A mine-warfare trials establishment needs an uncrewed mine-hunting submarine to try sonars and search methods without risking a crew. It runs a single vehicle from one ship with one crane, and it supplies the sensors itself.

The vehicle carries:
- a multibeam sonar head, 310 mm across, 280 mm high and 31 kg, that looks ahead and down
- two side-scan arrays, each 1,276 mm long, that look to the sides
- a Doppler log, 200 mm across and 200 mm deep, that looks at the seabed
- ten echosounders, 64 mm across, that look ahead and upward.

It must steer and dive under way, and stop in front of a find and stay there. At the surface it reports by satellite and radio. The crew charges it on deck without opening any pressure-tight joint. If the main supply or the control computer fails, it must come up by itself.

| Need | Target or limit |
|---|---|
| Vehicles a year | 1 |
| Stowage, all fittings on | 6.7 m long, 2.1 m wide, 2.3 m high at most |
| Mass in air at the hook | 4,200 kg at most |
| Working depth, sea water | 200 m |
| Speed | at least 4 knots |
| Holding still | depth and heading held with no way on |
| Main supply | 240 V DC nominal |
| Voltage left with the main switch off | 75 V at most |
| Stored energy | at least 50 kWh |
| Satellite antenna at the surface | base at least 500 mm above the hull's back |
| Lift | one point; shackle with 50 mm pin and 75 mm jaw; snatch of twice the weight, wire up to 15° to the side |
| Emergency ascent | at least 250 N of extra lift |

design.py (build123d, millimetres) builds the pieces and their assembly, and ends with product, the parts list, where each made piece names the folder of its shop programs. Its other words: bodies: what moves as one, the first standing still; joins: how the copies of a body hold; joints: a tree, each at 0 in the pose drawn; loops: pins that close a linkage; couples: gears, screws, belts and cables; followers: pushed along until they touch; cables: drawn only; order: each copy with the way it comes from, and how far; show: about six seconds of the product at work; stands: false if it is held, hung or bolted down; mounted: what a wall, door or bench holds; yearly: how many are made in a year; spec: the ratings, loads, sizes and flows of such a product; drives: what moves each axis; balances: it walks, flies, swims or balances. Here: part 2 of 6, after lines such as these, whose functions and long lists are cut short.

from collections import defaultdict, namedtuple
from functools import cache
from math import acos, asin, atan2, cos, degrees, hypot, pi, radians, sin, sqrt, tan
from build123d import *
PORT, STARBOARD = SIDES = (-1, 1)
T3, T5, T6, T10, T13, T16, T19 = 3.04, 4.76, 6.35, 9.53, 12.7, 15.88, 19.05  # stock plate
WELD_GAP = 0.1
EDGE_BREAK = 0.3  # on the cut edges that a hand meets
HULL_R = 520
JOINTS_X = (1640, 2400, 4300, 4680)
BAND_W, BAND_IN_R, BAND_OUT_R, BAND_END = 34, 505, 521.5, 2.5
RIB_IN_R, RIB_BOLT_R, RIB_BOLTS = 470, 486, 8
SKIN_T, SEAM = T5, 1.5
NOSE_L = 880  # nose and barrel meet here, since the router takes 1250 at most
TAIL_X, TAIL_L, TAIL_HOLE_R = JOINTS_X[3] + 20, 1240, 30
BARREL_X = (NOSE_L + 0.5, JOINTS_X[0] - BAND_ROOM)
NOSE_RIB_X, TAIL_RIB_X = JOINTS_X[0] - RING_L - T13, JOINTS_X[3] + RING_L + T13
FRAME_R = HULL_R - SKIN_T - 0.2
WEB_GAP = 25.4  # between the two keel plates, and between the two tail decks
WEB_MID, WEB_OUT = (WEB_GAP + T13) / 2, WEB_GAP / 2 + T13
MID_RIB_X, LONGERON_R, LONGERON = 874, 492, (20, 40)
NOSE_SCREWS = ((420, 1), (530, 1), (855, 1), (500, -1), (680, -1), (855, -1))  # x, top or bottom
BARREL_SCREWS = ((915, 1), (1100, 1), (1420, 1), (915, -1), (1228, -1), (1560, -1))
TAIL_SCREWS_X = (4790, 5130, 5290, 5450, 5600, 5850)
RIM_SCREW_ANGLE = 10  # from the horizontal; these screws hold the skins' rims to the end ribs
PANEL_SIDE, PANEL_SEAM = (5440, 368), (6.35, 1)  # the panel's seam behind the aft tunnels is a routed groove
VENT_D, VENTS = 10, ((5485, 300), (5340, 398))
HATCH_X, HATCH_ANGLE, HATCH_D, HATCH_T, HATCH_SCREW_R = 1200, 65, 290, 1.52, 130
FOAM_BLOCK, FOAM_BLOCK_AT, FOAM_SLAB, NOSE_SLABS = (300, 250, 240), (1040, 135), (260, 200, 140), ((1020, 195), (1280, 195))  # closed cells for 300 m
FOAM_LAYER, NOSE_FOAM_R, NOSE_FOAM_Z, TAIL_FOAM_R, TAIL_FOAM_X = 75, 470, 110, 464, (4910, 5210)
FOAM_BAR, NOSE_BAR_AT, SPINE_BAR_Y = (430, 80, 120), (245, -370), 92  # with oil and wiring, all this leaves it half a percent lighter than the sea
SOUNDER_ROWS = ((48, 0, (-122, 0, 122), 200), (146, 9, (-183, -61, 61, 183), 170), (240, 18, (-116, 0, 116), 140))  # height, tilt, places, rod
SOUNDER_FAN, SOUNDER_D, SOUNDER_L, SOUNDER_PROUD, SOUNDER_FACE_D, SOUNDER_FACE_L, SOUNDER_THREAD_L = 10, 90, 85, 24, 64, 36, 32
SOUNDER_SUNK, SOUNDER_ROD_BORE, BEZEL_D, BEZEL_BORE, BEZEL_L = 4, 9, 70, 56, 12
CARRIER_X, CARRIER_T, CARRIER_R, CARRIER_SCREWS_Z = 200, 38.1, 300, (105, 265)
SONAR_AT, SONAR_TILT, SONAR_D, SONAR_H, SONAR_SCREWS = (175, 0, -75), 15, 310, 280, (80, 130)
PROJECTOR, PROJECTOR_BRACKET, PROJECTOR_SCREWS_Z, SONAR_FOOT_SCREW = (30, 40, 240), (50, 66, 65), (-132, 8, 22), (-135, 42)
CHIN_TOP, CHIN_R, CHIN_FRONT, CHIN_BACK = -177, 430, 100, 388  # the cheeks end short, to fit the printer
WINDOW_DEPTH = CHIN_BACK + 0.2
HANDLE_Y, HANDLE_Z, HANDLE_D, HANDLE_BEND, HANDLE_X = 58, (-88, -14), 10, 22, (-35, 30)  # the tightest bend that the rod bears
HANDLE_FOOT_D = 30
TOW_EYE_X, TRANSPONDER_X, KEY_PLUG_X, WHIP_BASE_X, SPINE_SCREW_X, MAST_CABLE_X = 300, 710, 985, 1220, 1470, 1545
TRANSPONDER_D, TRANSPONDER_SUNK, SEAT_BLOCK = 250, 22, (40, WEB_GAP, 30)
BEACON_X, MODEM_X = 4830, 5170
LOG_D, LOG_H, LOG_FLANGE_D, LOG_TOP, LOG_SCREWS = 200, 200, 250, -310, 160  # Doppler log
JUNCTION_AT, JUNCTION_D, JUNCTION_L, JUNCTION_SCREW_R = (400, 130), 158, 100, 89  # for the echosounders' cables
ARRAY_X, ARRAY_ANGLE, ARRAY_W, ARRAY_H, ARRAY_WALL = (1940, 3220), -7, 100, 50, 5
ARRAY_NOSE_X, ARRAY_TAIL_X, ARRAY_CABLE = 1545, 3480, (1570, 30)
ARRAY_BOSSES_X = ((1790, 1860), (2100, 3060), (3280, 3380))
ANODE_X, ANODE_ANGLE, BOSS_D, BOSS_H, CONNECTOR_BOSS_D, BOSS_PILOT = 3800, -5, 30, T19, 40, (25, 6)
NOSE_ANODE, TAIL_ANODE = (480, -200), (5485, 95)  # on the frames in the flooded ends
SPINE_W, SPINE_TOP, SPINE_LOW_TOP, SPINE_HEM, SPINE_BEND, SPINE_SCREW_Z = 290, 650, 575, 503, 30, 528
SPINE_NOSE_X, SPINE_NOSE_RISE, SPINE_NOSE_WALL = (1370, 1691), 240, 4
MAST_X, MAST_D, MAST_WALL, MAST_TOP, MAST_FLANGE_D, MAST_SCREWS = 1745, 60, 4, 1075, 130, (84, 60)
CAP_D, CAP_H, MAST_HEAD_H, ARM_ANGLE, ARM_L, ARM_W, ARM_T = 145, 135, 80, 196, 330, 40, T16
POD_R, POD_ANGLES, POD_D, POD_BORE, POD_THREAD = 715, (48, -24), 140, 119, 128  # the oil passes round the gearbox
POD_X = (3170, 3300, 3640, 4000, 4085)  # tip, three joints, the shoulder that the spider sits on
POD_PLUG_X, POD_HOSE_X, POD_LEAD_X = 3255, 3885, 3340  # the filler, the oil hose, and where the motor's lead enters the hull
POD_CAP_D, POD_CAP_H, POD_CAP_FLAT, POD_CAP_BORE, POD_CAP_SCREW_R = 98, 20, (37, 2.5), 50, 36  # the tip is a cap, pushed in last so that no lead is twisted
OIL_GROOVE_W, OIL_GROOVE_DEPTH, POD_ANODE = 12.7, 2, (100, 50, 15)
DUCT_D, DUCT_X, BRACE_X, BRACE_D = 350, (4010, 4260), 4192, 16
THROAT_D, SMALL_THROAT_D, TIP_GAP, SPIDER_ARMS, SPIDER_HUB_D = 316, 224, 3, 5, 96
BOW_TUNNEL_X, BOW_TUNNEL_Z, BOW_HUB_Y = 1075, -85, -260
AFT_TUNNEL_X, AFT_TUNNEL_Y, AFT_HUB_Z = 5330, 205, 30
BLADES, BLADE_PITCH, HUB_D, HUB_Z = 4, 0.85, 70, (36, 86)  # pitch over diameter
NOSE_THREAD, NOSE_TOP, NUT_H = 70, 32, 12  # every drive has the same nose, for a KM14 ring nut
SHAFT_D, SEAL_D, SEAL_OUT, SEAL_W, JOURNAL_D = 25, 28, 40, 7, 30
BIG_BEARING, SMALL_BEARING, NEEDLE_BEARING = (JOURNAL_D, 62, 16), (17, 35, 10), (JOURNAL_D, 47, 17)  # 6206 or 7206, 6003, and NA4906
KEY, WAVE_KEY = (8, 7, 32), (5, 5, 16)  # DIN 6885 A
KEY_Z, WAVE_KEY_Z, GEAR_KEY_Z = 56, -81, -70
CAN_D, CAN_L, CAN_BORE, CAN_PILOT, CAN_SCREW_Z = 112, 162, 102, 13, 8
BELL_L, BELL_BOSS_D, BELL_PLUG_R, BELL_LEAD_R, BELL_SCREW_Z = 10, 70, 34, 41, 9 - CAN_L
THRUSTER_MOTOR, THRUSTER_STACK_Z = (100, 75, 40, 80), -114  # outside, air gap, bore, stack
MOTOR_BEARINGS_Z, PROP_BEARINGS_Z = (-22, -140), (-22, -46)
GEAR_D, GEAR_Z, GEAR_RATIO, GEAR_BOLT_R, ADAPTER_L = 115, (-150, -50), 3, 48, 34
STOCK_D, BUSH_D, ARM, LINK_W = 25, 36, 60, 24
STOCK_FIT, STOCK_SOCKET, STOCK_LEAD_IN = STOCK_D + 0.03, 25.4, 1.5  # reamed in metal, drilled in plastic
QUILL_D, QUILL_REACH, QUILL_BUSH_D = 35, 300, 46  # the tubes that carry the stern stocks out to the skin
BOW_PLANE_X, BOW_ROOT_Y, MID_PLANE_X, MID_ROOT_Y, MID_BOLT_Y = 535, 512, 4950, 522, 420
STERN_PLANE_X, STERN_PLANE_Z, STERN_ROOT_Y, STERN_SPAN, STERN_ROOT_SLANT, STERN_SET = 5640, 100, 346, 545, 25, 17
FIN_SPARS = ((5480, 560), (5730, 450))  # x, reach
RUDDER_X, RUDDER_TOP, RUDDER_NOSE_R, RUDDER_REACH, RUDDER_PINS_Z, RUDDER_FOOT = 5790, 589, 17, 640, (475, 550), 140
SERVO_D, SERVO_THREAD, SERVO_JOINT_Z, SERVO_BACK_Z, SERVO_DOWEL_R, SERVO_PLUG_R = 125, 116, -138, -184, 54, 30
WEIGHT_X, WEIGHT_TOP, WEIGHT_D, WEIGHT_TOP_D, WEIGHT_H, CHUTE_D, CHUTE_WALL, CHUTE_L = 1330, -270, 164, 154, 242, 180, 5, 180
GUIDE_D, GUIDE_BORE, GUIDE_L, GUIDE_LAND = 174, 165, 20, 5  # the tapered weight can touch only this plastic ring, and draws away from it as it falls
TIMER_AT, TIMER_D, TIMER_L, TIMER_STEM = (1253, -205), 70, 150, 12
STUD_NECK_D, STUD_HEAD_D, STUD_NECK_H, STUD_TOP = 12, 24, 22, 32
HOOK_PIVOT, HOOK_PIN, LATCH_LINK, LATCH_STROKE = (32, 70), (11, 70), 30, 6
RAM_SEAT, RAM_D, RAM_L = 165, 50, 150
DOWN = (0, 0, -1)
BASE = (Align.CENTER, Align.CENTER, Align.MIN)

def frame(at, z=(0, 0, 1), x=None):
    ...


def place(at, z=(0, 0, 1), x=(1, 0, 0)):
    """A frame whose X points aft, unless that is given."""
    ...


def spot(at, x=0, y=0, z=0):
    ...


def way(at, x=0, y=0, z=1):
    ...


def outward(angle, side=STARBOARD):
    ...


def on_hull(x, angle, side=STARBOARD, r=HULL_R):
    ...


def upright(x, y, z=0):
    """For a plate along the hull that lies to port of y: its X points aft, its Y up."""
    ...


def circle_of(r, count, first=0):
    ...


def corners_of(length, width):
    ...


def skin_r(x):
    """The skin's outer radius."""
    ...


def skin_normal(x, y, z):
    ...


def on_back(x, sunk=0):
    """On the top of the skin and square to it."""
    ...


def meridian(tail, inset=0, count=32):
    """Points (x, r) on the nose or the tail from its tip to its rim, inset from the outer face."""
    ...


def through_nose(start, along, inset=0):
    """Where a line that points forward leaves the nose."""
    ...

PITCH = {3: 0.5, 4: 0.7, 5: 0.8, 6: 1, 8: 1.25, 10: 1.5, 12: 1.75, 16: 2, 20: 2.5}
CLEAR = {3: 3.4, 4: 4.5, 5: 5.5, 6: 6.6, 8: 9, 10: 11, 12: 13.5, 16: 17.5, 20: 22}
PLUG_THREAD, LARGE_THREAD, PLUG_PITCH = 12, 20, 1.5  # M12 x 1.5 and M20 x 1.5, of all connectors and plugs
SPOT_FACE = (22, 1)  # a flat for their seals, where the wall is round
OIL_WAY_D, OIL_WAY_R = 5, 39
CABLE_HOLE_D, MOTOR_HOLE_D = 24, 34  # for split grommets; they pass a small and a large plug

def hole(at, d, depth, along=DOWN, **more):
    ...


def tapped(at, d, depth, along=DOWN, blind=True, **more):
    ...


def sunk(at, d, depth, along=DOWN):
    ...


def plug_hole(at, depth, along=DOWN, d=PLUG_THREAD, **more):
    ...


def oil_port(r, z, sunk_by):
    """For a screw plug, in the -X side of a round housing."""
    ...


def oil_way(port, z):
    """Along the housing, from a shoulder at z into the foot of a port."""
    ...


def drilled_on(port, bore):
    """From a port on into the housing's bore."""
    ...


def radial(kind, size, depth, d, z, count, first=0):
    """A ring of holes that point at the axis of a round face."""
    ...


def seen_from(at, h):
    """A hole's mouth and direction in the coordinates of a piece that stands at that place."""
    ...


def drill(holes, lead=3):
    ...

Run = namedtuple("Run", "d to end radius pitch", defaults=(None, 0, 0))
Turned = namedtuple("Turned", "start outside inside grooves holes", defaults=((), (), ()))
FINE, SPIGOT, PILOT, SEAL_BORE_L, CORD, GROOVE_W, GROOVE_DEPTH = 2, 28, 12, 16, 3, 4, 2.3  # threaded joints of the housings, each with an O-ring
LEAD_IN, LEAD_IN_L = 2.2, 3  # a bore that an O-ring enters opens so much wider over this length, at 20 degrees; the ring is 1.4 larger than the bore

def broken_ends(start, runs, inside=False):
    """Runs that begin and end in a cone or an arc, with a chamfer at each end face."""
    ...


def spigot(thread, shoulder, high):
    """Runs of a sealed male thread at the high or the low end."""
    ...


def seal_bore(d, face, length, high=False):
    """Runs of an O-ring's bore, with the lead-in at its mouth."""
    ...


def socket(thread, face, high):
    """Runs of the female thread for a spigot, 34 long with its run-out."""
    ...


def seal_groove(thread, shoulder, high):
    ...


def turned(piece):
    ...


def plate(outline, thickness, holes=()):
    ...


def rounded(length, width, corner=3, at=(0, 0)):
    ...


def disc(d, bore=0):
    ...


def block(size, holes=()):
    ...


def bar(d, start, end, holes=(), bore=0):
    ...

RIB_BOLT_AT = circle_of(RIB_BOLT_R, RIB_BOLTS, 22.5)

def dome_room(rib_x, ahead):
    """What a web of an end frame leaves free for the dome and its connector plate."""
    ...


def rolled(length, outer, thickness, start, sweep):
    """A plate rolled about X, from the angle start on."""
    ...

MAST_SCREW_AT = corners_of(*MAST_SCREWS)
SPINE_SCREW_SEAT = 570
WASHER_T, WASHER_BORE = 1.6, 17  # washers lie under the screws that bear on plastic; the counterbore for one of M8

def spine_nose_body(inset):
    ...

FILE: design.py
@cache
def make_spine_nose():
    with BuildPart() as nose:
        add(spine_nose_body(0))
        add(spine_nose_body(SPINE_NOSE_WALL), mode=Mode.SUBTRACT)
        with BuildPart() as boss:
            with Locations((SPINE_SCREW_X, 0, SPINE_HEM)):
                Cylinder(16, SPINE_TOP, align=BASE)
            add(spine_nose_body(SPINE_NOSE_WALL / 2), mode=Mode.INTERSECT)
        with BuildSketch(Plane.YZ):
            Circle(HULL_R)
        extrude(amount=JOINTS_X[1], mode=Mode.SUBTRACT)
        with BuildSketch(Plane.YZ.offset(BARREL_X[1] - 2)):  # clears the band
            Circle(BAND_OUT_R + 1)
        extrude(amount=100, mode=Mode.SUBTRACT)
        drill([hole((SPINE_SCREW_X, 0, SPINE_TOP), CLEAR[8], 140, counter=(WASHER_BORE, SPINE_TOP - SPINE_SCREW_SEAT + WASHER_T))])
    return nose.part


MAST_FLANGE_HOLES = [plug_hole((0, 0, T10), T10, d=LARGE_THREAD)]  # the mast's own leads end in a connector here, so that it unplugs at its foot


@cache
def make_mast_flange():
    with BuildSketch() as outline:
        Circle(MAST_FLANGE_D / 2)
        with Locations(*MAST_SCREW_AT):
            Circle(CLEAR[6] / 2, mode=Mode.SUBTRACT)
    return plate(outline.sketch, T10, MAST_FLANGE_HOLES)


MAST_L = MAST_TOP - SPINE_TOP - T10


@cache
def make_mast_tube():
    return bar(MAST_D, 0, MAST_L, bore=MAST_D - 2 * MAST_WALL)


MAST_SINK, ARM_CABLE_Z = 20, 38  # the tube reaches so far into the head; the arm's cables leave it at this height
ARM_CABLE_HOLE = hole((CAP_D / 2, 0, ARM_CABLE_Z), 12, 55, (-1, 0, 0), counter=(15, 17))  # the drill starts on a spot face in the cone
MAST_HEAD = Turned(0, [(80, 12), Run(80, 50, CAP_D), (CAP_D, MAST_HEAD_H)], [(MAST_D + 0.2, MAST_SINK), (48, 56), (0, MAST_HEAD_H)],
                   holes=[tapped((0, 0, MAST_HEAD_H), 16, 24, blind=False), ARM_CABLE_HOLE])
ARM_FROM, ARM_Z = CAP_D / 2, MAST_HEAD_H - ARM_T - 8
WHIPS_AT, STROBE_AT = (ARM_FROM + 45, ARM_FROM + ARM_L - 15), ARM_FROM + 245
ARM_HOLES = [tapped((x, 0, ARM_T), 8, ARM_T, blind=False) for x in (*WHIPS_AT, STROBE_AT)]


@cache
def make_mast_head():
    return turned(MAST_HEAD)


@cache
def make_mast_arm():
    with BuildSketch() as outline:
        add(rounded(ARM_L + 20, ARM_W, 8, (ARM_FROM + ARM_L / 2 - 10, 0)))
        Circle(ARM_FROM, mode=Mode.SUBTRACT)
    return plate(outline.sketch, ARM_T, ARM_HOLES)


ARRAY_L = ARRAY_X[1] - ARRAY_X[0]
ARRAY_RAIL_HOLES = [hole((x - ARRAY_X[0], 0, ARRAY_WALL), CLEAR[8], ARRAY_WALL) for x in ARRAY_BOSSES_X[1]]
ARRAY_SKIRT, ARRAY_SEAT, TRANSDUCER_SEAT = BOSS_H - 3, 15, 35  # how far the end fairings reach toward the hull; heights of the screws' seats


@cache
def make_array_rail():
    with BuildPart() as rail:
        with BuildSketch(Plane.YZ):
            Rectangle(ARRAY_W, ARRAY_H, align=(Align.CENTER, Align.MIN))
            with Locations((0, ARRAY_WALL)):
                Rectangle(ARRAY_W - 2 * ARRAY_WALL, ARRAY_H, align=(Align.CENTER, Align.MIN), mode=Mode.SUBTRACT)
        extrude(amount=ARRAY_L)
        drill(ARRAY_RAIL_HOLES)
    return rail.part


def array_fairing(tip, butt, slope, bosses):
    """An end fairing of a flank array; X is the hull's, Z points away from it."""
    s = 1 if butt > tip else -1
    with BuildPart() as fairing:
        with BuildSketch(Plane.XZ):
            with BuildLine():
                top = ThreePointArc((tip, 14), (tip + s * slope / 2, ARRAY_H - 9), (tip + s * slope, ARRAY_H))
                Polyline(top @ 1, (butt, ARRAY_H), (butt, -ARRAY_SKIRT), (tip, -ARRAY_SKIRT), top @ 0)
            make_face()
        extrude(amount=ARRAY_W / 2, both=True)
        fillet(fairing.edges().filter_by(Axis.Z).filter_by(lambda e: abs(e.center().X - tip) < 1), 16)
        drill([hole((x, 0, ARRAY_H), CLEAR[8], ARRAY_H + 1, counter=(WASHER_BORE, ARRAY_H - ARRAY_SEAT + WASHER_T)) for x in bosses])
        drill([hole((x, 0, -ARRAY_SKIRT), BOSS_D + 12, ARRAY_SKIRT, (0, 0, 1)) for x in bosses])
    return fairing.part


@cache
def make_array_nose():
    with BuildPart() as fairing:
        add(array_fairing(ARRAY_NOSE_X, ARRAY_X[0] - 1, 230, ARRAY_BOSSES_X[0]))
        for s in SIDES:  # the cable's groove, for either side of the hull
            with Locations((ARRAY_CABLE[0] - 12, s * ARRAY_CABLE[1], -ARRAY_SKIRT)):
                Box(ARRAY_X[0], 12, 24, align=(Align.MIN, Align.CENTER, Align.MIN), mode=Mode.SUBTRACT)
            with Locations((ARRAY_X[0] - 80, s * ARRAY_CABLE[1], -ARRAY_SKIRT)):
                Box(100, 12, 42, align=(Align.MIN, Align.CENTER, Align.MIN), mode=Mode.SUBTRACT)
    return fairing.part


@cache
def make_array_tail():
    with BuildPart() as fairing:
        add(array_fairing(ARRAY_TAIL_X, ARRAY_X[1] + 1, 70, ARRAY_BOSSES_X[2]))
        drill([hole((ARRAY_TAIL_X - 16, 0, ARRAY_H), 50, ARRAY_H + 8)])
    return fairing.part


# ---------------------------------------------------------------- nose and tail: skin

TUNNEL_D, SMALL_TUNNEL_D = THROAT_D + 2 * T3, SMALL_THROAT_D + 2 * T3
STOCK_HOLE_D = STOCK_D + 5
SONAR = frame(SONAR_AT, (-sin(radians(SONAR_TILT)), 0, cos(radians(SONAR_TILT))), (cos(radians(SONAR_TILT)), 0, sin(radians(SONAR_TILT))))

# What a cutter that points one way takes out of a skin: the plane that it looks at, and outlines in that plane
FROM_AHEAD, FROM_ABOVE = Plane((0, 0, 0), (0, -1, 0), (-1, 0, 0)), Plane.XY


def from_side(side):
    return Plane((0, 0, 0), (1, 0, 0), (0, side, 0))


def sounder_frames():
    """Each echosounder's face, with Z along its beam and X downward, and the length of its rod."""
    found = []
    for z, tilt, row, rod in SOUNDER_ROWS:
        for k, y in enumerate(row):
            pan, up = radians(SOUNDER_FAN * (k - (len(row) - 1) / 2)), radians(tilt)
            beam = Vector(-cos(pan) * cos(up), sin(pan) * cos(up), sin(up))
            found.append((frame(through_nose(Vector(NOSE_L, y, z), Vector(-1, 0, 0)) + beam * SOUNDER_PROUD, beam, beam.cross(Vector(beam.Y, -beam.X, 0))), rod))
    return found


SOUNDERS = sounder_frames()


def round_openings(plane, rounds):
    with BuildSketch() as openings:
        for at, d in rounds:
            with Locations(tuple(plane.to_local_coords(Vector(at)))[:2]):
                Circle(d / 2)
    return openings.sketch


def chin_window(side, r, inset=0):
    """The part of the sonar's window that a cheek fills."""
    with BuildSketch() as window:
        Circle(r)
        with Locations((0, CHIN_TOP - inset)):
            Rectangle(HULL_R, HULL_R, align=(Align.MAX if side == STARBOARD else Align.MIN, Align.MAX), mode=Mode.INTERSECT)
        fillet(window.vertices().sort_by(Axis.X)[0 if side == STARBOARD else -1], 12 - inset)
    return window.sketch


def nose_openings(side):
    with BuildSketch() as ahead:
        for at, _ in SOUNDERS:
            if at.position.Y < 1:
                rim = [through_nose(spot(at, x, y), way(at), SKIN_T / 2) for x, y in circle_of(SOUNDER_D / 2 + 1.6, 12)]
                with BuildLine():
                    Spline(*[(-p.Y, p.Z) for p in rim], periodic=True)
                make_face()
        with BuildSketch(mode=Mode.PRIVATE) as window:
            narrow, wide = PROJECTOR[1] / 2 + 4, PROJECTOR_BRACKET[1] / 2 + 4
            steps = ((narrow, -12), (narrow, -76), (wide, -76), (wide, -104), (92, -104), (102, -150), (150, CHIN_TOP), (150, -250), (0, -CHIN_R - 20), (-30, -CHIN_R - 20), (-30, -12))
            Polygon(*steps, align=None)
            add(chin_window(PORT, CHIN_R + 20))
            fillet(window.vertices().filter_by(lambda v: any(abs(v.X - steps[k][0]) + abs(v.Y - steps[k][1]) < 0.1 for k in (0, 2, 4, 6))), 10)
        add(window.sketch)
        if side == STARBOARD:
            mirror(about=Plane.YZ, mode=Mode.REPLACE)
    return [(FROM_AHEAD, ahead.sketch), (FROM_ABOVE, round_openings(FROM_ABOVE, [(on_back(TRANSPONDER_X, SKIN_T / 2).position, TRANSPONDER_D + 4)])),
            (from_side(side), round_openings(from_side(side), [((BOW_PLANE_X, 0, 0), STOCK_HOLE_D)]))]


def skin_screw(x, y, z):
    """A countersunk hole square to the skin's outline; one of y and z is the web's middle, the other only a sign."""
    far = sqrt(skin_r(x) ** 2 - WEB_MID**2)
    at = Vector(x, y, z * far) if abs(y) == WEB_MID else Vector(x, y * far, z)
    n = skin_normal(*at)
    return sunk(at, 6, SKIN_T + 1, (-n.X, 0, -n.Z) if abs(y) == WEB_MID else -n)


def skin_screws(rows, side):
    return [skin_screw(x, side * WEB_MID, up) for x, up in rows]


def rim_screws(x, side):
    return [sunk(on_hull(x, s * RIM_SCREW_ANGLE, side, skin_r(x)).position, 6, SKIN_T + 1, -outward(s * RIM_SCREW_ANGLE, side)) for s in SIDES]


def back_hole(x, d=CLEAR[16]):
    return hole(on_back(x).position, d, SKIN_T + 2, -way(on_back(x)))


def nose_holes(side):
    handles = [hole(through_nose(Vector(NOSE_L, side * HANDLE_Y, z), Vector(-1, 0, 0)), HANDLE_D + 0.2, SKIN_T + 4, (1, 0, 0)) for z in HANDLE_Z]
    return skin_screws(NOSE_SCREWS, side) + handles + [back_hole(TOW_EYE_X)]


def spun_outline(tail, inset):
    points = [Vector(p) for p in meridian(tail, inset, 16)]
    return Edge.make_spline(points, [Vector(0, HULL_R), Vector(-TAIL_L if tail else NOSE_L, 0)], parameters=[pi / 32 * k for k in range(17)], scale=False)


def spun_skin(tail):
    with BuildPart() as skin:
        with BuildSketch():
            with BuildLine():
                outer, inner = spun_outline(tail, 0), spun_outline(tail, SKIN_T)
                add([outer, inner])
                Line(outer @ 0, inner @ 0)
                Line(outer @ 1, inner @ 1)
            make_face()
        revolve(axis=Axis.X)
    return skin.part


def cut_openings(openings):
    for plane, outlines in openings:
        extrude(plane * outlines, -WINDOW_DEPTH if plane == FROM_AHEAD else 2 * HULL_R, dir=plane.z_dir, mode=Mode.SUBTRACT)


def nose(side):
    with BuildPart() as half:
        add(spun_skin(False), rotation=(90 + side * 90, 0, 0))
        split(bisect_by=from_side(side).offset(SEAM / 2))
        cut_openings(nose_openings(side))
        drill(nose_holes(side))
    return half.part


@cache
def make_port_nose():
    return nose(PORT)


@cache
def make_starboard_nose():
    with BuildPart() as half:
        mirror(nose(PORT), Plane.XZ)
    return half.part


BARREL_END = degrees(asin(SEAM / 2 / HULL_R))
HATCH_SCREW_AT = [on_hull(HATCH_X + u, HATCH_ANGLE + degrees(v / HULL_R)) for u, v in circle_of(HATCH_SCREW_R, 4)]


def array_frame(side):
    return on_hull(0, ARRAY_ANGLE, side, HULL_R + BOSS_H)


def array_cable_hole(side):
    return on_hull(ARRAY_CABLE[0], ARRAY_ANGLE + degrees(ARRAY_CABLE[1] / HULL_R), side)


def square_opening(x, angle, d, offset=0):
    """Lets a tube through the barrel at that angle from starboard, so far off the axis. Its walls stand square to the skin, as a laser cuts them."""
    rim = [(x + u, max((asin((offset + v) / r) for r in (HULL_R, HULL_R - SKIN_T)), key=lambda a: a * v)) for u, v in circle_of(d / 2, 24)]
    with BuildPart() as opening:
        for far in (0.8 * HULL_R, HULL_R + 5):
            with BuildSketch(Plane((0, far, 0), (1, 0, 0), (0, -1, 0))):
                with BuildLine():
                    add(Edge.make_spline([Vector(u, far * tan(a)) for u, a in rim], periodic=True, parameters=list(range(len(rim) + 1))))
                make_face()
        loft(ruled=True)
    return opening.part.rotate(Axis.X, angle)


def barrel_openings(side):
    return [square_opening(BOW_TUNNEL_X, 90 - 90 * side, TUNNEL_D + 2, side * BOW_TUNNEL_Z), square_opening(MAST_CABLE_X, 90, CABLE_HOLE_D),
            square_opening(BOW_TUNNEL_X, -90, LOG_D + 6), square_opening(WEIGHT_X, -90, WEIGHT_D + 8),
            *[square_opening(HATCH_X, HATCH_ANGLE, 2 * HATCH_SCREW_R - 64)] * (side == STARBOARD)]


def barrel_holes(side):
    holes = skin_screws(BARREL_SCREWS, side) + rim_screws(NOSE_RIB_X + T13 / 2, side) + [back_hole(KEY_PLUG_X), back_hole(WHIP_BASE_X), back_hole(SPINE_SCREW_X, CLEAR[8])]
    holes += [hole(array_cable_hole(side).position, CABLE_HOLE_D, SKIN_T + 3, -way(array_cable_hole(side)))]
    return holes + [tapped(at.position, 4, SKIN_T + 1, -way(at), blind=False) for at in HATCH_SCREW_AT if side == STARBOARD]


def barrel_start(side):
    return BARREL_END - 90 * side


def barrel(side, finished=True):
    with BuildPart() as half:
        with Locations((BARREL_X[0], 0, 0)):
            add(rolled(BARREL_X[1] - BARREL_X[0], HULL_R, SKIN_T, barrel_start(side), 180 - 2 * BARREL_END))
        if finished:
            chamfer(half.faces().filter_by(GeomType.CYLINDER).edges(), EDGE_BREAK)
        add(barrel_openings(side), mode=Mode.SUBTRACT)
        drill(barrel_holes(side) if finished else ())
    return half.part


@cache
def make_port_barrel():
    return barrel(PORT)


@cache
def make_starboard_barrel():
    return barrel(STARBOARD)


@cache
def make_hatch(finished=True):
    """About X, with its middle on +Z."""
    with BuildPart() as hatch:
        with Locations((-HATCH_D, 0, 0)):
            add(rolled(2 * HATCH_D, HULL_R + HATCH_T, HATCH_T, 60, 60))
        add(square_opening(0, 90, HATCH_D), mode=Mode.INTERSECT)
        if finished:
            chamfer(hatch.faces().sort_by(SortBy.AREA)[-1].edges(), EDGE_BREAK)
        for u, v in circle_of(HATCH_SCREW_R, 4):
            out = outward(90 + degrees(v / HULL_R))
            drill([hole(Vector(u, 0, 0) + out * (HULL_R + HATCH_T), CLEAR[4], 3, -out)])
    return hatch.part


def tail_openings():
    """Of the upper half; the lower one is the same piece."""
    above = [((AFT_TUNNEL_X, s * AFT_TUNNEL_Y, 0), SMALL_TUNNEL_D + 2) for s in SIDES]
    above += [((x, 0, 0), STOCK_HOLE_D) for x in (FIN_SPARS[0][0], FIN_SPARS[1][0], RUDDER_X)]
    above += [((STERN_PLANE_X, 0, 0), 22)]  # under the fin; the stern stock's screw goes in here
    stocks = [((MID_PLANE_X, 0, 0), STOCK_HOLE_D), ((STERN_PLANE_X, 0, STERN_PLANE_Z), STOCK_HOLE_D)]
    return [(FROM_ABOVE, round_openings(FROM_ABOVE, above)), *[(from_side(s), round_openings(from_side(s), stocks)) for s in SIDES]]


TAIL_SCREWS = [skin_screw(x, s, WEB_MID) for x in TAIL_SCREWS_X for s in SIDES]
TAIL_RIM_SCREWS = [h for side in SIDES for h in rim_screws(TAIL_RIB_X - T13 / 2, side) if h.at.Z > 0]


def over_tail(x, y, height=0):
    """So high off the tail's upper face, square to it."""
    at = Vector(x, y, sqrt(skin_r(x) ** 2 - y * y))
    return at + skin_normal(*at) * height


def panel_seam():
    """Three arcs through the centres of the seam's round section: from vent to vent, over the top and down each side."""
    centre = lambda x, y: over_tail(x, y, PANEL_SEAM[0] / 2 - PANEL_SEAM[1])
    over_top = [(VENTS[0][0], k * VENTS[0][1]) for k in (-1, 0, 1)]
    return [Edge.make_three_point_arc(*[centre(x, s * y) for x, y in run]) for s, run in ((1, over_top), *[(s, (VENTS[0], PANEL_SIDE, VENTS[1])) for s in SIDES])]


TAIL_VENTS = [hole(over_tail(x, s * y), VENT_D, SKIN_T + 2, -skin_normal(*over_tail(x, s * y))) for x, y in VENTS for s in SIDES]
TAIL_HOLES = TAIL_SCREWS + TAIL_RIM_SCREWS + TAIL_VENTS + [back_hole(BEACON_X), back_hole(MODEM_X)]  # underneath, the last two let the water out


@cache
def make_tail():
    with BuildPart() as half:
        add(spun_skin(True), rotation=(-90, 0, 0))
        split(bisect_by=Plane.XY.offset(SEAM / 2))
        with BuildSketch(Plane.YZ.offset(TAIL_X)):
            Circle(TAIL_HOLE_R)
        extrude(amount=TAIL_L + 1, mode=Mode.SUBTRACT)
        cut_openings(tail_openings())
        drill(TAIL_HOLES)
        for arc in panel_seam():
            with BuildSketch(Plane(arc @ 0, skin_normal(*arc @ 0).cross(arc % 0).cross(-(arc % 0)), arc % 0)):
                Circle(PANEL_SEAM[0] / 2)
            sweep(path=arc, mode=Mode.SUBTRACT)
    return half.part


def nose_form(grow=0):
    with BuildPart() as form:
        with BuildSketch():
            with BuildLine():
                EllipticalCenterArc((NOSE_L, 0), NOSE_L + grow, HULL_R + grow, start_angle=90, arc_size=90)
                Polyline((-grow, 0), (NOSE_L, 0), (NOSE_L, HULL_R + grow))
            make_face()
        revolve(axis=Axis.X)
    return form.part


def chin(side):
    """The scooped cheek beside the forward sonar; a piece of its own."""
    with BuildPart() as scoop:
        with BuildSketch(Plane.XY.offset(CHIN_TOP - 7)):
            Polygon(*[(x, side * y) for x, y in ((-200, -50), (150, -50), (195, 125), (390, 420), (-200, 800))], align=None)
        extrude(amount=-300, dir=(0, 0, 1))
        fillet(scoop.edges().group_by(Axis.Z)[-1].sort_by(Axis.X)[-1], 55)
    with BuildPart() as sonar:
        with Locations(SONAR * Pos(0, 0, -SONAR_H - 3)):
            Cylinder(SONAR_D / 2 + 4, SONAR_H + 3, align=BASE)
        extrude(section(section_by=Plane.YZ.offset(CHIN_BACK - 4), mode=Mode.PRIVATE), 5, dir=(1, 0, 0))  # leaves no feather edge at the back
    with BuildPart() as cheek:
        extrude(FROM_AHEAD * chin_window(side, CHIN_R, 0.2), CHIN_BACK, dir=(1, 0, 0))
        split(bisect_by=from_side(side).offset(SEAM / 2))
        split(bisect_by=Plane.YZ.offset(CHIN_FRONT))
        add(nose_form(), mode=Mode.INTERSECT)
        add(scoop.part, mode=Mode.SUBTRACT)
        add(sonar.part, mode=Mode.SUBTRACT)
    return cheek.part


@cache
def make_port_cheek():
    with BuildPart() as cheek:
        mirror(chin(STARBOARD), Plane.XZ)
    return cheek.part


@cache
def make_starboard_cheek():
    return chin(STARBOARD)


@cache
def make_handle():
    (front, back), (low, high) = HANDLE_X, HANDLE_Z
    with BuildPart() as handle:
        with BuildLine(Plane.XZ):
            FilletPolyline((back, low), (front, low), (front, high), (back, high), radius=HANDLE_BEND)
        with BuildSketch(Plane.YZ.offset(back)):
            with Locations((0, low)):
                Circle(HANDLE_D / 2)
        sweep()
    return handle.part


@cache
def make_handle_foot():
    return plate(disc(HANDLE_FOOT_D, HANDLE_D + 3), T3)


# ---------------------------------------------------------------- nose and tail: frames

KEEL_X = CARRIER_X + CARRIER_T
RAM_WINDOW, KEEL_CABLE_AT = (RAM_D + 30, RAM_L + 80), (1290, 330)
BOW_SERVO_X = BOW_PLANE_X + 2 * STERN_PLANE_Z
END_RIB_HOLES = [h for s in SIDES for h in radial(tapped, 6, 18, 2 * FRAME_R, T13 / 2, 2, s * RIM_SCREW_ANGLE)]


@cache
def make_end_rib():
    with BuildSketch() as outline:
        add(disc(2 * FRAME_R, 2 * RIB_IN_R))
        with Locations(*RIB_BOLT_AT):
            Circle(CLEAR[10] / 2, mode=Mode.SUBTRACT)
    return plate(outline.sketch, T13, END_RIB_HOLES)


def web_outline(tail, start, end):
    """The room inside the skin at a web's outer face, from x = start to end."""
    edge = [(x, sqrt(r * r - WEB_OUT**2)) for x, r in meridian(tail, HULL_R - FRAME_R)[2:]]
    rim = (edge[-1][0] + (-1 if tail else 1) * NOSE_L, edge[-1][1])
    with BuildSketch() as outline:
        with BuildLine():
            Spline(*edge)
            Polyline(edge[-1], rim, (rim[0], -rim[1]), (edge[-1][0], -edge[-1][1]))
            Spline(*[(x, -v) for x, v in edge])
            Line(edge[0], (edge[0][0], -edge[0][1]))
        make_face()
        with Locations((start, 0)):
            Rectangle(end - start, 3 * HULL_R, align=(Align.MIN, Align.CENTER), mode=Mode.INTERSECT)
    return outline.sketch


def web_holes(screws, at):
    """The tapped holes for the skin's screws in the edge of a web that stands at that place."""
    holes = []
    for h in screws:
        start, along = seen_from(at, h)
        holes.append(tapped(start + along * (SKIN_T + 0.4), 6, 17, along))
    return holes


KEELS = [upright(0, -WEB_GAP / 2), upright(0, WEB_OUT)]
HOOK_PIVOTS = [(WEIGHT_X + s * HOOK_PIVOT[0], WEIGHT_TOP + HOOK_PIVOT[1]) for s in SIDES]
KEEL_HOLES = (web_holes(skin_screws(NOSE_SCREWS + BARREL_SCREWS, PORT), KEELS[0]) + [tapped((KEEL_X, z, T13 / 2), 6, 16, (1, 0, 0)) for z in CARRIER_SCREWS_Z]
              + [hole((x, z, T13), 8, T13, reamed=True) for x, z in HOOK_PIVOTS]
              + [tapped((JUNCTION_AT[0], JUNCTION_AT[1] + s * JUNCTION_SCREW_R, T13), 6, T13, blind=False) for s in SIDES] + [tapped((*at, T13), d, T13, blind=False) for at, d in ((NOSE_ANODE, 8), (TIMER_AT, 16))])
BOW_BUSH_HOLES = [hole((BOW_PLANE_X, 0, T13), BUSH_D, T13)]  # bored in line through cheeks and keel plates after welding
WIRED_FITTINGS = {"Transponder": on_back(TRANSPONDER_X, TRANSPONDER_SUNK), "Key plug": on_back(KEY_PLUG_X), "Aerial base": on_back(WHIP_BASE_X)}
SEAT_DROP = SKIN_T + 0.6  # from the skin's outside to a seat block


def in_profile(at):
    """A place on the middle plane, as a keel plate's sketch sees it."""
    return Location((at.position.X, at.position.Z), degrees(atan2(-way(at).X, way(at).Z)))


@cache
def make_keel_plate():
    below = (Align.CENTER, Align.MAX)
    with BuildSketch() as outline:
        add(web_outline(False, KEEL_X, NOSE_RIB_X))
        add(dome_room(NOSE_RIB_X, -1), mode=Mode.SUBTRACT)
        with Locations(in_profile(SONAR * Pos(0, 0, T10))):
            Rectangle(SONAR_D + 20, 2 * HULL_R, align=below, mode=Mode.SUBTRACT)
        with Locations(in_profile(on_back(TRANSPONDER_X, TRANSPONDER_SUNK))):
            Rectangle(TRANSPONDER_D + 8, 60, align=(Align.CENTER, Align.MIN), mode=Mode.SUBTRACT)
        with Locations((BOW_TUNNEL_X, LOG_TOP + T13)):
            Rectangle(LOG_FLANGE_D + 6, HULL_R, align=below, mode=Mode.SUBTRACT)
        with Locations((CHIN_BACK + 2, CHIN_TOP)):
            Rectangle(HULL_R, HULL_R, align=Align.MAX, mode=Mode.SUBTRACT)
        with Locations((WEIGHT_X, WEIGHT_TOP)):
            Rectangle(CHUTE_D + 0.4, HULL_R, align=below, mode=Mode.SUBTRACT)
        with Locations((WEIGHT_X - 10, WEIGHT_TOP + RAM_SEAT)):
            RectangleRounded(*RAM_WINDOW, 8, align=(Align.CENTER, Align.MIN), mode=Mode.SUBTRACT)
        for x, z, d in ((BOW_TUNNEL_X, BOW_TUNNEL_Z, TUNNEL_D + 2 * WELD_GAP), (BOW_SERVO_X, 0, 160), (*JUNCTION_AT, JUNCTION_D + 2), (*KEEL_CABLE_AT, 160)):
            with Locations((x, z)):
                Circle(d / 2, mode=Mode.SUBTRACT)
        with Locations(*[in_profile(at * Pos(0, 0, -75)) for at in WIRED_FITTINGS.values()]):  # finger holes, to plug each lead into the foot of its fitting's stem
            Circle(25, mode=Mode.SUBTRACT)
    return plate(outline.sketch, T13, KEEL_HOLES + BOW_BUSH_HOLES)


@cache
def make_half_rib():
    with BuildSketch() as outline:
        Circle(FRAME_R)
        with Locations((WEB_OUT, 0)):
            Rectangle(HULL_R, 2 * HULL_R, align=(Align.MIN, Align.CENTER), mode=Mode.INTERSECT)
        for y, z, d in ((160, 0, 200), (320, 0, 70), (445, 0, 70), (130, 410, 70), (130, -410, 70), (360, 200, 120), (360, -200, 120)):
            with Locations((y, z)):
                Circle(d / 2, mode=Mode.SUBTRACT)
    return plate(outline.sketch, T13)


LONGERON_SIZE = (NOSE_RIB_X - MID_RIB_X - T13, *LONGERON)


@cache
def make_longeron():
    return block(LONGERON_SIZE)


def seat_holes(d):
    return [tapped((0, 0, SEAT_BLOCK[2]), d, SEAT_BLOCK[2], blind=False)]


@cache
def make_seat_block():
    return block(SEAT_BLOCK, seat_holes(16))


@cache
def make_spine_block():
    return block(SEAT_BLOCK, seat_holes(8))

@cache
def make_sonar_bracket():
    with BuildSketch() as outline:
        add(rounded(220, 170, 15, (50, 0)))
        with GridLocations(*SONAR_SCREWS, 2, 2):
            Circle(CLEAR[8] / 2, mode=Mode.SUBTRACT)
    return plate(outline.sketch, T10)


LOG_HOLES = [tapped((x, y, T13), 8, T13, blind=False) for x, y in corners_of(LOG_SCREWS, LOG_SCREWS)]


@cache
def make_log_plate():
    return plate(rounded(LOG_FLANGE_D, 200, 15), T13, LOG_HOLES)


def carrier_holes():
    holes = [hole((s * WEB_MID, z, 0), CLEAR[6], CARRIER_T, (0, 0, 1)) for s in SIDES for z in CARRIER_SCREWS_Z]
    for at, _ in SOUNDERS:
        beam = way(at)
        rod = at.position + beam * ((CARRIER_X - at.position.X) / beam.X)
        holes.append(tapped((rod.Y, rod.Z, 0), 16, CARRIER_T / -beam.X + 4, (-beam.Y, -beam.Z, -beam.X), blind=False))
    return holes


def carrier_outline():
    with BuildSketch() as outline:
        Circle(CARRIER_R)
        Rectangle(420, 2 * CARRIER_R, align=(Align.CENTER, Align.MIN), mode=Mode.INTERSECT)
        fillet(outline.vertices(), 20)
    return outline.sketch


@cache
def make_sounder_carrier():
    with BuildPart() as carrier:
        extrude(carrier_outline(), CARRIER_T)
        drill(carrier_holes(), lead=5)
    return carrier.part


SOUNDER_BACK, LEAD_ROOM = -SOUNDER_FACE_L - SOUNDER_SUNK, (40, 10)  # the lead's plug and slack lie behind the transducer
SOUNDER_SOCKET = Turned(-SOUNDER_L, [(SOUNDER_D, -8), Run(SOUNDER_D, 0, SOUNDER_D - 12, 9)],
                        [(0, SOUNDER_BACK - LEAD_ROOM[1]), (LEAD_ROOM[0], SOUNDER_BACK), (SOUNDER_FACE_D + 0.2, -BEZEL_L - 6), (BEZEL_D - 2.2, -BEZEL_L - 2),
                         Run(BEZEL_D, -SOUNDER_SUNK, pitch=FINE), (BEZEL_D + 2, 0)],
                        holes=[tapped((0, 0, -SOUNDER_L), 16, SOUNDER_L + SOUNDER_BACK - LEAD_ROOM[1], (0, 0, 1), blind=False)])
SOUNDER_BEZEL = Turned(-BEZEL_L, [Run(BEZEL_D, 0, pitch=FINE)], [(BEZEL_BORE, 0)], holes=[hole((s * (BEZEL_BORE / 2 + 3), 0, 0), 2.5, 3) for s in SIDES])  # for a pin spanner


@cache
def make_sounder_socket():
    return turned(SOUNDER_SOCKET)


@cache
def make_sounder_bezel():
    return turned(SOUNDER_BEZEL)


def dowel_hole(x, y):
    return hole((x + SERVO_DOWEL_R, y, T13), 6.1, T13)


BOW_CHEEK_HOLES = [dowel_hole(BOW_SERVO_X, 0)]


@cache
def make_bow_cheek():
    with BuildSketch() as outline:
        Polygon((BOW_PLANE_X - 45, -45), (BOW_SERVO_X, -100), (MID_RIB_X, -100), (MID_RIB_X, 100), (BOW_SERVO_X, 100), (BOW_PLANE_X - 45, 45), align=None)
        with Locations((BOW_SERVO_X, 0)):
            Circle(NOSE_THREAD / 2 + 0.2, mode=Mode.SUBTRACT)
    return plate(outline.sketch, T13, BOW_CHEEK_HOLES + BOW_BUSH_HOLES)


DECKS = [place((0, 0, WEB_GAP / 2)), place((0, 0, -WEB_GAP / 2), DOWN)]
DECK_END_X, WELL_X, WELL_Y = 5915, (5535, 5708), 250
TAIL_BLOCK_X = DECK_END_X - SEAT_BLOCK[2]
SPAR_HOLES = [hole((x, 0, T13), STOCK_FIT, T13, reamed=True) for x, _ in FIN_SPARS]  # reamed through both decks after welding; the spars are bonded in


def deck_holes(lower):
    return web_holes(TAIL_SCREWS, DECKS[0]) + [dowel_hole(AFT_TUNNEL_X, 0) if lower else tapped((*TAIL_ANODE, T13), 8, T13, blind=False)]


def deck(lower):
    with BuildSketch() as outline:
        add(web_outline(True, TAIL_RIB_X, DECK_END_X))
        add(dome_room(TAIL_RIB_X, 1), mode=Mode.SUBTRACT)
        with Locations((sum(WELL_X) / 2, 0)):  # room for the stern planes' servo and link
            RectangleRounded(WELL_X[1] - WELL_X[0], 2 * WELL_Y, 20, mode=Mode.SUBTRACT)
        rounds = [(AFT_TUNNEL_X, 0, NOSE_THREAD + 0.4 if lower else SERVO_D + 5), (RUDDER_X, 0, BUSH_D)]
        for s in SIDES:
            rounds += [(AFT_TUNNEL_X, s * AFT_TUNNEL_Y, SMALL_TUNNEL_D + 2 * WELD_GAP), (5070, s * 75, 90), (MID_PLANE_X, s * MID_BOLT_Y, CLEAR[8])]
        for x, y, d in rounds:
            with Locations((x, y)):
                Circle(d / 2, mode=Mode.SUBTRACT)
    return plate(outline.sketch, T13, deck_holes(lower) + SPAR_HOLES)


@cache
def make_upper_deck():
    return deck(False)


@cache
def make_lower_deck():
    return deck(True)


@cache
def make_tail_strut():
    with BuildSketch() as outline:
        Polygon((TAIL_RIB_X, RIB_IN_R), (TAIL_RIB_X + 46, RIB_IN_R), (5140, WEB_OUT), (5240, WEB_OUT), (TAIL_RIB_X + 60, FRAME_R - 8), (TAIL_RIB_X, FRAME_R - 8), align=None)
    return plate(outline.sketch, T13)


STERN_CHEEK_HOLES = [dowel_hole(STERN_PLANE_X, 0)]


@cache
def make_stern_cheek():
    with BuildSketch() as outline:
        add(rounded(WELL_X[1] - WELL_X[0] - 2 * WELD_GAP, 2 * STERN_PLANE_Z + 80, 25, (sum(WELL_X) / 2, 0)))
        for z, d in ((0, NOSE_THREAD + 0.4), (STERN_PLANE_Z, QUILL_BUSH_D), (-STERN_PLANE_Z, QUILL_BUSH_D)):
            with Locations((STERN_PLANE_X, z)):
                Circle(d / 2, mode=Mode.SUBTRACT)
    return plate(outline.sketch, T13, STERN_CHEEK_HOLES)


@cache
def make_foam_block():
    return block(FOAM_BLOCK)


@cache
def make_foam_slab():
    return block(FOAM_SLAB)


@cache
def make_foam_bar():
    return block(FOAM_BAR)


def foam_outline(r, *steps):
    """A layer that stands on a web, whose face is at X = WEB_OUT, and follows the skin."""
    with BuildSketch() as outline:
        Polygon(*steps, (HULL_R, steps[-1][1]), (HULL_R, HULL_R), (steps[0][0], HULL_R), align=None)
        Circle(r, mode=Mode.INTERSECT)
        fillet(outline.vertices(), 9)
    return outline.sketch


NOSE_FOAM = (NOSE_FOAM_R, (WEB_OUT, NOSE_FOAM_Z))
TAIL_FOAM = (TAIL_FOAM_R, (50, MID_BOLT_Y - 15), (WEB_OUT, MID_BOLT_Y - 15), (WEB_OUT, 115), (265, 115), (265, 40))  # it clears the spar's bolt, the plugs and the strut


@cache
def make_nose_foam():
    return plate(foam_outline(*NOSE_FOAM), FOAM_LAYER)


@cache
def make_tail_foam():
    return plate(foam_outline(*TAIL_FOAM), FOAM_LAYER)


# ---------------------------------------------------------------- drop weight

CROSSHEAD_Z = HOOK_PIN[1] + LATCH_LINK
HOOK_HOLES = [hole((*HOOK_PIVOT, T10), 8.1, T10, reamed=True), hole((*HOOK_PIN, T10), 6, T10, reamed=True)]
LATCH_LINK_HOLES = [hole((0, y, T6), 6.1, T6, reamed=True) for y in (0, LATCH_LINK)]
CROSSHEAD_HOLES = [hole((s * HOOK_PIN[0], 0, T10), 6, T10, reamed=True) for s in SIDES] + [tapped((0, 22, T10 / 2), 6, 12, (0, -1, 0))]
DROP_WEIGHT = Turned(-WEIGHT_H, [(WEIGHT_D, 10 - WEIGHT_H), Run(WEIGHT_D, 0, WEIGHT_TOP_D)], holes=[tapped((0, 0, 0), 12, 30, counter=(12.5, 4))])
CHUTE_GUIDE = Turned(-CHUTE_L, [(GUIDE_D - 0.2, GUIDE_L - CHUTE_L)], [Run(CHUTE_D - 2 * CHUTE_WALL, GUIDE_L - GUIDE_LAND - CHUTE_L, GUIDE_BORE), (GUIDE_BORE, GUIDE_L - CHUTE_L)])
WEIGHT_STUD = Turned(-24, [Run(12, 0, pitch=PITCH[12]), (STUD_HEAD_D, STUD_TOP)], grooves=[(STUD_NECK_D, 4, STUD_NECK_H)])


@cache
def make_drop_weight():
    return turned(DROP_WEIGHT)


@cache
def make_weight_stud():
    return turned(WEIGHT_STUD)


@cache
def make_chute():
    """The guide's seat is bored after welding."""
    return bar(CHUTE_D, -CHUTE_L, 0, [hole((0, 0, -CHUTE_L), GUIDE_D, GUIDE_L, (0, 0, 1))], CHUTE_D - 2 * CHUTE_WALL)


@cache
def make_chute_guide():
    return turned(CHUTE_GUIDE)


@cache
def make_hook():
    x, z = HOOK_PIVOT
    with BuildSketch() as outline:
        Polygon((7, STUD_NECK_H - 5), (16, 10), (x + 2, 10), (x + 10, 30), (x + 10, z + 10), (3, z + 8), (3, z - 8), (x - 12, z - 12),
                (STUD_HEAD_D / 2 + 3, STUD_NECK_H), (7, STUD_NECK_H), align=None)
        fillet(outline.vertices().filter_by(lambda v: v.Y > z - 13 or v.X > x), 4)
    return plate(outline.sketch, T10, HOOK_HOLES)


@cache
def make_latch_link():
    with BuildSketch() as outline:
        SlotCenterPoint((0, LATCH_LINK / 2), (0, 0), 14)
    return plate(outline.sketch, T6, LATCH_LINK_HOLES)


@cache
def make_crosshead():
    return plate(rounded(2 * HOOK_PIN[0] + 16, 30, 5, (0, 7)), T10, CROSSHEAD_HOLES)


# ---------------------------------------------------------------- thrusters

SEAT_PLAY, GRIP = 0.02, 0.01  # bearings are bonded into their housings and pressed onto their shafts; their end play takes the 0.03 that heat adds
NEEDLE_GRIP = 0.016  # m5, for the servo's heavily loaded output bearings
BEARING_SEAT = BIG_BEARING[1] + SEAT_PLAY
ANODISING = 0.03  # what it takes from a bore that isn't masked
SEALS_Z = (NOSE_TOP - 2 * SEAL_W - 3, NOSE_TOP - SEAL_W - 1)
# The room between the two seals is open to the sea: the inner lip bears only the compensator's 0.5 bar at any depth, and the outer one keeps silt off it
SEAL_VENT = hole((*circle_of(SEAL_OUT / 2 + 10, 1, 45)[0], NOSE_TOP + 1), 2, 16, (*circle_of(-1, 1, 45)[0], -1), counter=(4, 3.5))  # the drill starts on a spot face
NOSE_OUTSIDE = [Run(NOSE_THREAD, NOSE_TOP, pitch=FINE)]
NOSE_INSIDE = [(BEARING_SEAT, -6), (52, -3), (34, SEALS_Z[0]), (SEAL_OUT, NOSE_TOP)]
SHAFT_NOSE = [(JOURNAL_D + GRIP, -4), (SEAL_D, HUB_Z[0])]
GROUND = (JOURNAL_D + GRIP, JOURNAL_D + NEEDLE_GRIP, SMALL_BEARING[0] + GRIP, SEAL_D)  # bearing seats and seal lands
SHAFT_END = HUB_Z[1] - 1
STACK_TOP = THRUSTER_STACK_Z + THRUSTER_MOTOR[3]
BELL_Z = -CAN_L - BELL_L
MOTOR_Z = GEAR_Z[0] - ADAPTER_L  # of a main thruster's motor
GEAR_BOLT_AT = circle_of(GEAR_BOLT_R, 4, 45)
POD_Z = [x - POD_X[-1] for x in POD_X]

CAN_MOUTH, CAN_MOUTH_Z = CAN_BORE + LEAD_IN, BELL_SCREW_Z + 5  # wider than the O-ring, which passes the screw holes untouched
BELL_SCREWS = radial(sunk, 5, (CAN_D - CAN_MOUTH) / 2 + 1, CAN_D, BELL_SCREW_Z, 3, 90)
CAN_BLEED = oil_port(CAN_D / 2, -13, 1.5)
MOTOR_CAN = Turned(-CAN_L, [(CAN_D, 0), (NOSE_THREAD, CAN_PILOT), *NOSE_OUTSIDE],
                   [(CAN_MOUTH, CAN_MOUTH_Z), *seal_bore(CAN_BORE, CAN_MOUTH_Z, 30), (THRUSTER_MOTOR[0] + 0.05, STACK_TOP),
                    (THRUSTER_MOTOR[0] - 5, MOTOR_BEARINGS_Z[0]), *NOSE_INSIDE],
                   holes=[SEAL_VENT, *BELL_SCREWS, *radial(tapped, 6, 10, NOSE_THREAD, CAN_SCREW_Z, 4), oil_way(CAN_BLEED, MOTOR_BEARINGS_Z[0]), CAN_BLEED])
BELL_PORTS = [plug_hole((BELL_PLUG_R, 0, BELL_Z), 20, (0, 0, 1), LARGE_THREAD, blind=True), plug_hole((-BELL_LEAD_R, 0, BELL_Z), 15, (0, 0, 1), blind=True)]  # cable, oil
# The bell is pushed straight in, and the slack of the winding's leads lies round its bearing boss
MOTOR_BELL = Turned(BELL_Z, [Run(CAN_D - 12, BELL_Z + 6, CAN_D, 6), (CAN_D, -CAN_L), (CAN_MOUTH - 0.1, CAN_MOUTH_Z - 0.5), (CAN_BORE - 0.06, SPIGOT - CAN_L),
                             (BELL_BOSS_D, MOTOR_BEARINGS_Z[1] + 18)],
                    [(0, MOTOR_BEARINGS_Z[1] - 3), (52, MOTOR_BEARINGS_Z[1]), (BEARING_SEAT, MOTOR_BEARINGS_Z[1] + 18)], [seal_groove(CAN_BORE - 2, 15 - CAN_L, True)],
                    [*BELL_PORTS, *[hole((s * BELL_LEAD_R, 0, SPIGOT - CAN_L), 10, depth) for s, depth in ((1, 16), (-1, 22))],
                     *radial(tapped, 5, 14, CAN_MOUTH, BELL_SCREW_Z, 3, 90)])
MOTOR_SHAFT = Turned(MOTOR_BEARINGS_Z[1], [(JOURNAL_D + GRIP, MOTOR_BEARINGS_Z[1] + BIG_BEARING[2]), (THRUSTER_MOTOR[2] - 0.04, STACK_TOP + 2),
                                           (46, MOTOR_BEARINGS_Z[0] - 2), (38, MOTOR_BEARINGS_Z[0]), *SHAFT_NOSE, (SHAFT_D - 0.02, SHAFT_END)],
                     holes=[tapped((0, 0, SHAFT_END), 10, 22)])
MOTOR_SHAFT_KEYS = [(SHAFT_D, KEY, KEY_Z)]
PROPELLER_SHAFT = Turned(GEAR_KEY_Z - 20, [(SHAFT_D - 0.02, PROP_BEARINGS_Z[1] - 2), (JOURNAL_D + GRIP, PROP_BEARINGS_Z[1] + BIG_BEARING[2]),
                                           (38, PROP_BEARINGS_Z[0]), *SHAFT_NOSE, (SHAFT_D - 0.02, SHAFT_END)], holes=MOTOR_SHAFT.holes)
PROPELLER_SHAFT_KEYS = [(SHAFT_D, KEY, KEY_Z), (SHAFT_D, KEY, GEAR_KEY_Z)]
GEAR_BOLTS = [hole((x, y, MOTOR_Z), CLEAR[6], ADAPTER_L, (0, 0, 1), counter=(11, 6.5)) for x, y in GEAR_BOLT_AT]
ADAPTER_SCREWS = radial(sunk, 6, (GEAR_D - NOSE_THREAD) / 2 + 1, GEAR_D, MOTOR_Z + CAN_SCREW_Z, 4)  # they hold the can's pilot against the motor's torque, either way
MOTOR_ADAPTER = Turned(MOTOR_Z, [(GEAR_D, GEAR_Z[0])], [(NOSE_THREAD + 0.06, GEAR_Z[0])], holes=GEAR_BOLTS + ADAPTER_SCREWS)
# Oil reaches the bearings and the seal by a groove past the gearbox and two drillings, and their air leaves by the plug where these meet
CONE_BORE, CONE_BLEED = GEAR_D + 0.2, oil_port(65, PROP_BEARINGS_Z[0] - 4, 10)
OIL_GROOVE_X = (OIL_GROOVE_W / 2 - CONE_BORE / 2 - OIL_GROOVE_DEPTH, -OIL_WAY_R - 2)
POD_CONE = Turned(POD_Z[3] - SPIGOT, [*spigot(POD_THREAD, POD_Z[3], False), (POD_D, POD_Z[3] + 15), Run(POD_D, 0, SPIDER_HUB_D, 160), *NOSE_OUTSIDE],
                  [(CONE_BORE, GEAR_Z[1]), (BEARING_SEAT + ANODISING, NOSE_INSIDE[0][1]), *NOSE_INSIDE[1:]], [seal_groove(POD_THREAD, POD_Z[3], False)],
                  [SEAL_VENT, *[tapped((x, y, GEAR_Z[1]), 6, 15, (0, 0, 1)) for x, y in GEAR_BOLT_AT], CONE_BLEED, drilled_on(CONE_BLEED, BEARING_SEAT), oil_way(CONE_BLEED, GEAR_Z[1])])
POD_TUBE_TURN = Rot(0, 0, -45)  # puts its two oil ports on either side of the pylon
POD_TUBE = Turned(POD_Z[2], [(POD_D, POD_Z[3])], [*socket(POD_THREAD, POD_Z[2], False), (POD_BORE, POD_Z[3] - 34), *socket(POD_THREAD, POD_Z[3], True)],
                  holes=[plug_hole((u * POD_D / 2, v * POD_D / 2, POD_HOSE_X - POD_X[-1]), 14, (-u, -v, 0), counter=SPOT_FACE) for u, v in ((1, 0), (0, 1))])
POD_SLEEVE = Turned(POD_Z[1], [(POD_D, POD_Z[2]), *spigot(POD_THREAD, POD_Z[2], True)],
                    [*socket(POD_THREAD, POD_Z[1], False), (GEAR_D, POD_Z[2] + SPIGOT)], [seal_groove(POD_THREAD, POD_Z[2], True)])
TIP_Z, CAP_Z = POD_Z[0] + POD_CAP_FLAT[1], POD_Z[0] + POD_CAP_H
CAP_WEB, CAP_SCREW_AT = 11, circle_of(POD_CAP_SCREW_R, 4, 45)
POD_NOSE = Turned(CAP_Z, [Run(POD_CAP_D, POD_Z[0] + POD_D / 2, POD_D, POD_D / 2), (POD_D, POD_Z[1]), *spigot(POD_THREAD, POD_Z[1], True)],
                  [*seal_bore(POD_CAP_BORE, CAP_Z, 35), (108, POD_Z[1] + SPIGOT)], [seal_groove(POD_THREAD, POD_Z[1], True)],
                  [plug_hole((POD_D / 2, 0, POD_PLUG_X - POD_X[-1]), 18, (-1, 0, 0), counter=SPOT_FACE),  # the filler may end at any angle
                   *[tapped((x, y, CAP_Z), 5, 13, (0, 0, 1)) for x, y in CAP_SCREW_AT]])
POD_CAP = Turned(TIP_Z, [Run(POD_CAP_FLAT[0], CAP_Z, POD_CAP_D, POD_D / 2), (POD_CAP_BORE - 0.1, CAP_Z + 18)], [(0, TIP_Z + CAP_WEB), (34, CAP_Z + 18)],
                 [seal_groove(POD_CAP_BORE - 2, CAP_Z + 2, True)],
                 [plug_hole((0, 0, TIP_Z), CAP_WEB, (0, 0, 1), LARGE_THREAD), *[hole((x, y, TIP_Z), CLEAR[5], CAP_Z - TIP_Z, (0, 0, 1), counter=(10, 12)) for x, y in CAP_SCREW_AT]])
DUCT_Z = [x - POD_X[-1] for x in DUCT_X]
DUCT = Turned(DUCT_Z[0], broken_ends(DUCT_Z[0], [Run(DUCT_D - 12, DUCT_Z[0] + 14, DUCT_D, 20), (DUCT_D, DUCT_Z[1] - 50), Run(DUCT_D, DUCT_Z[1], DUCT_D - 16)]),
              broken_ends(DUCT_Z[0], [Run(DUCT_D - 17, DUCT_Z[0] + 40, THROAT_D, -100), (THROAT_D, DUCT_Z[1] - 50), Run(THROAT_D, DUCT_Z[1], THROAT_D + 10)], inside=True),
              holes=[sunk((THROAT_D / 2, 0, BRACE_X - POD_X[-1]), 8, (DUCT_D - THROAT_D) / 2 + 1, (1, 0, 0))])
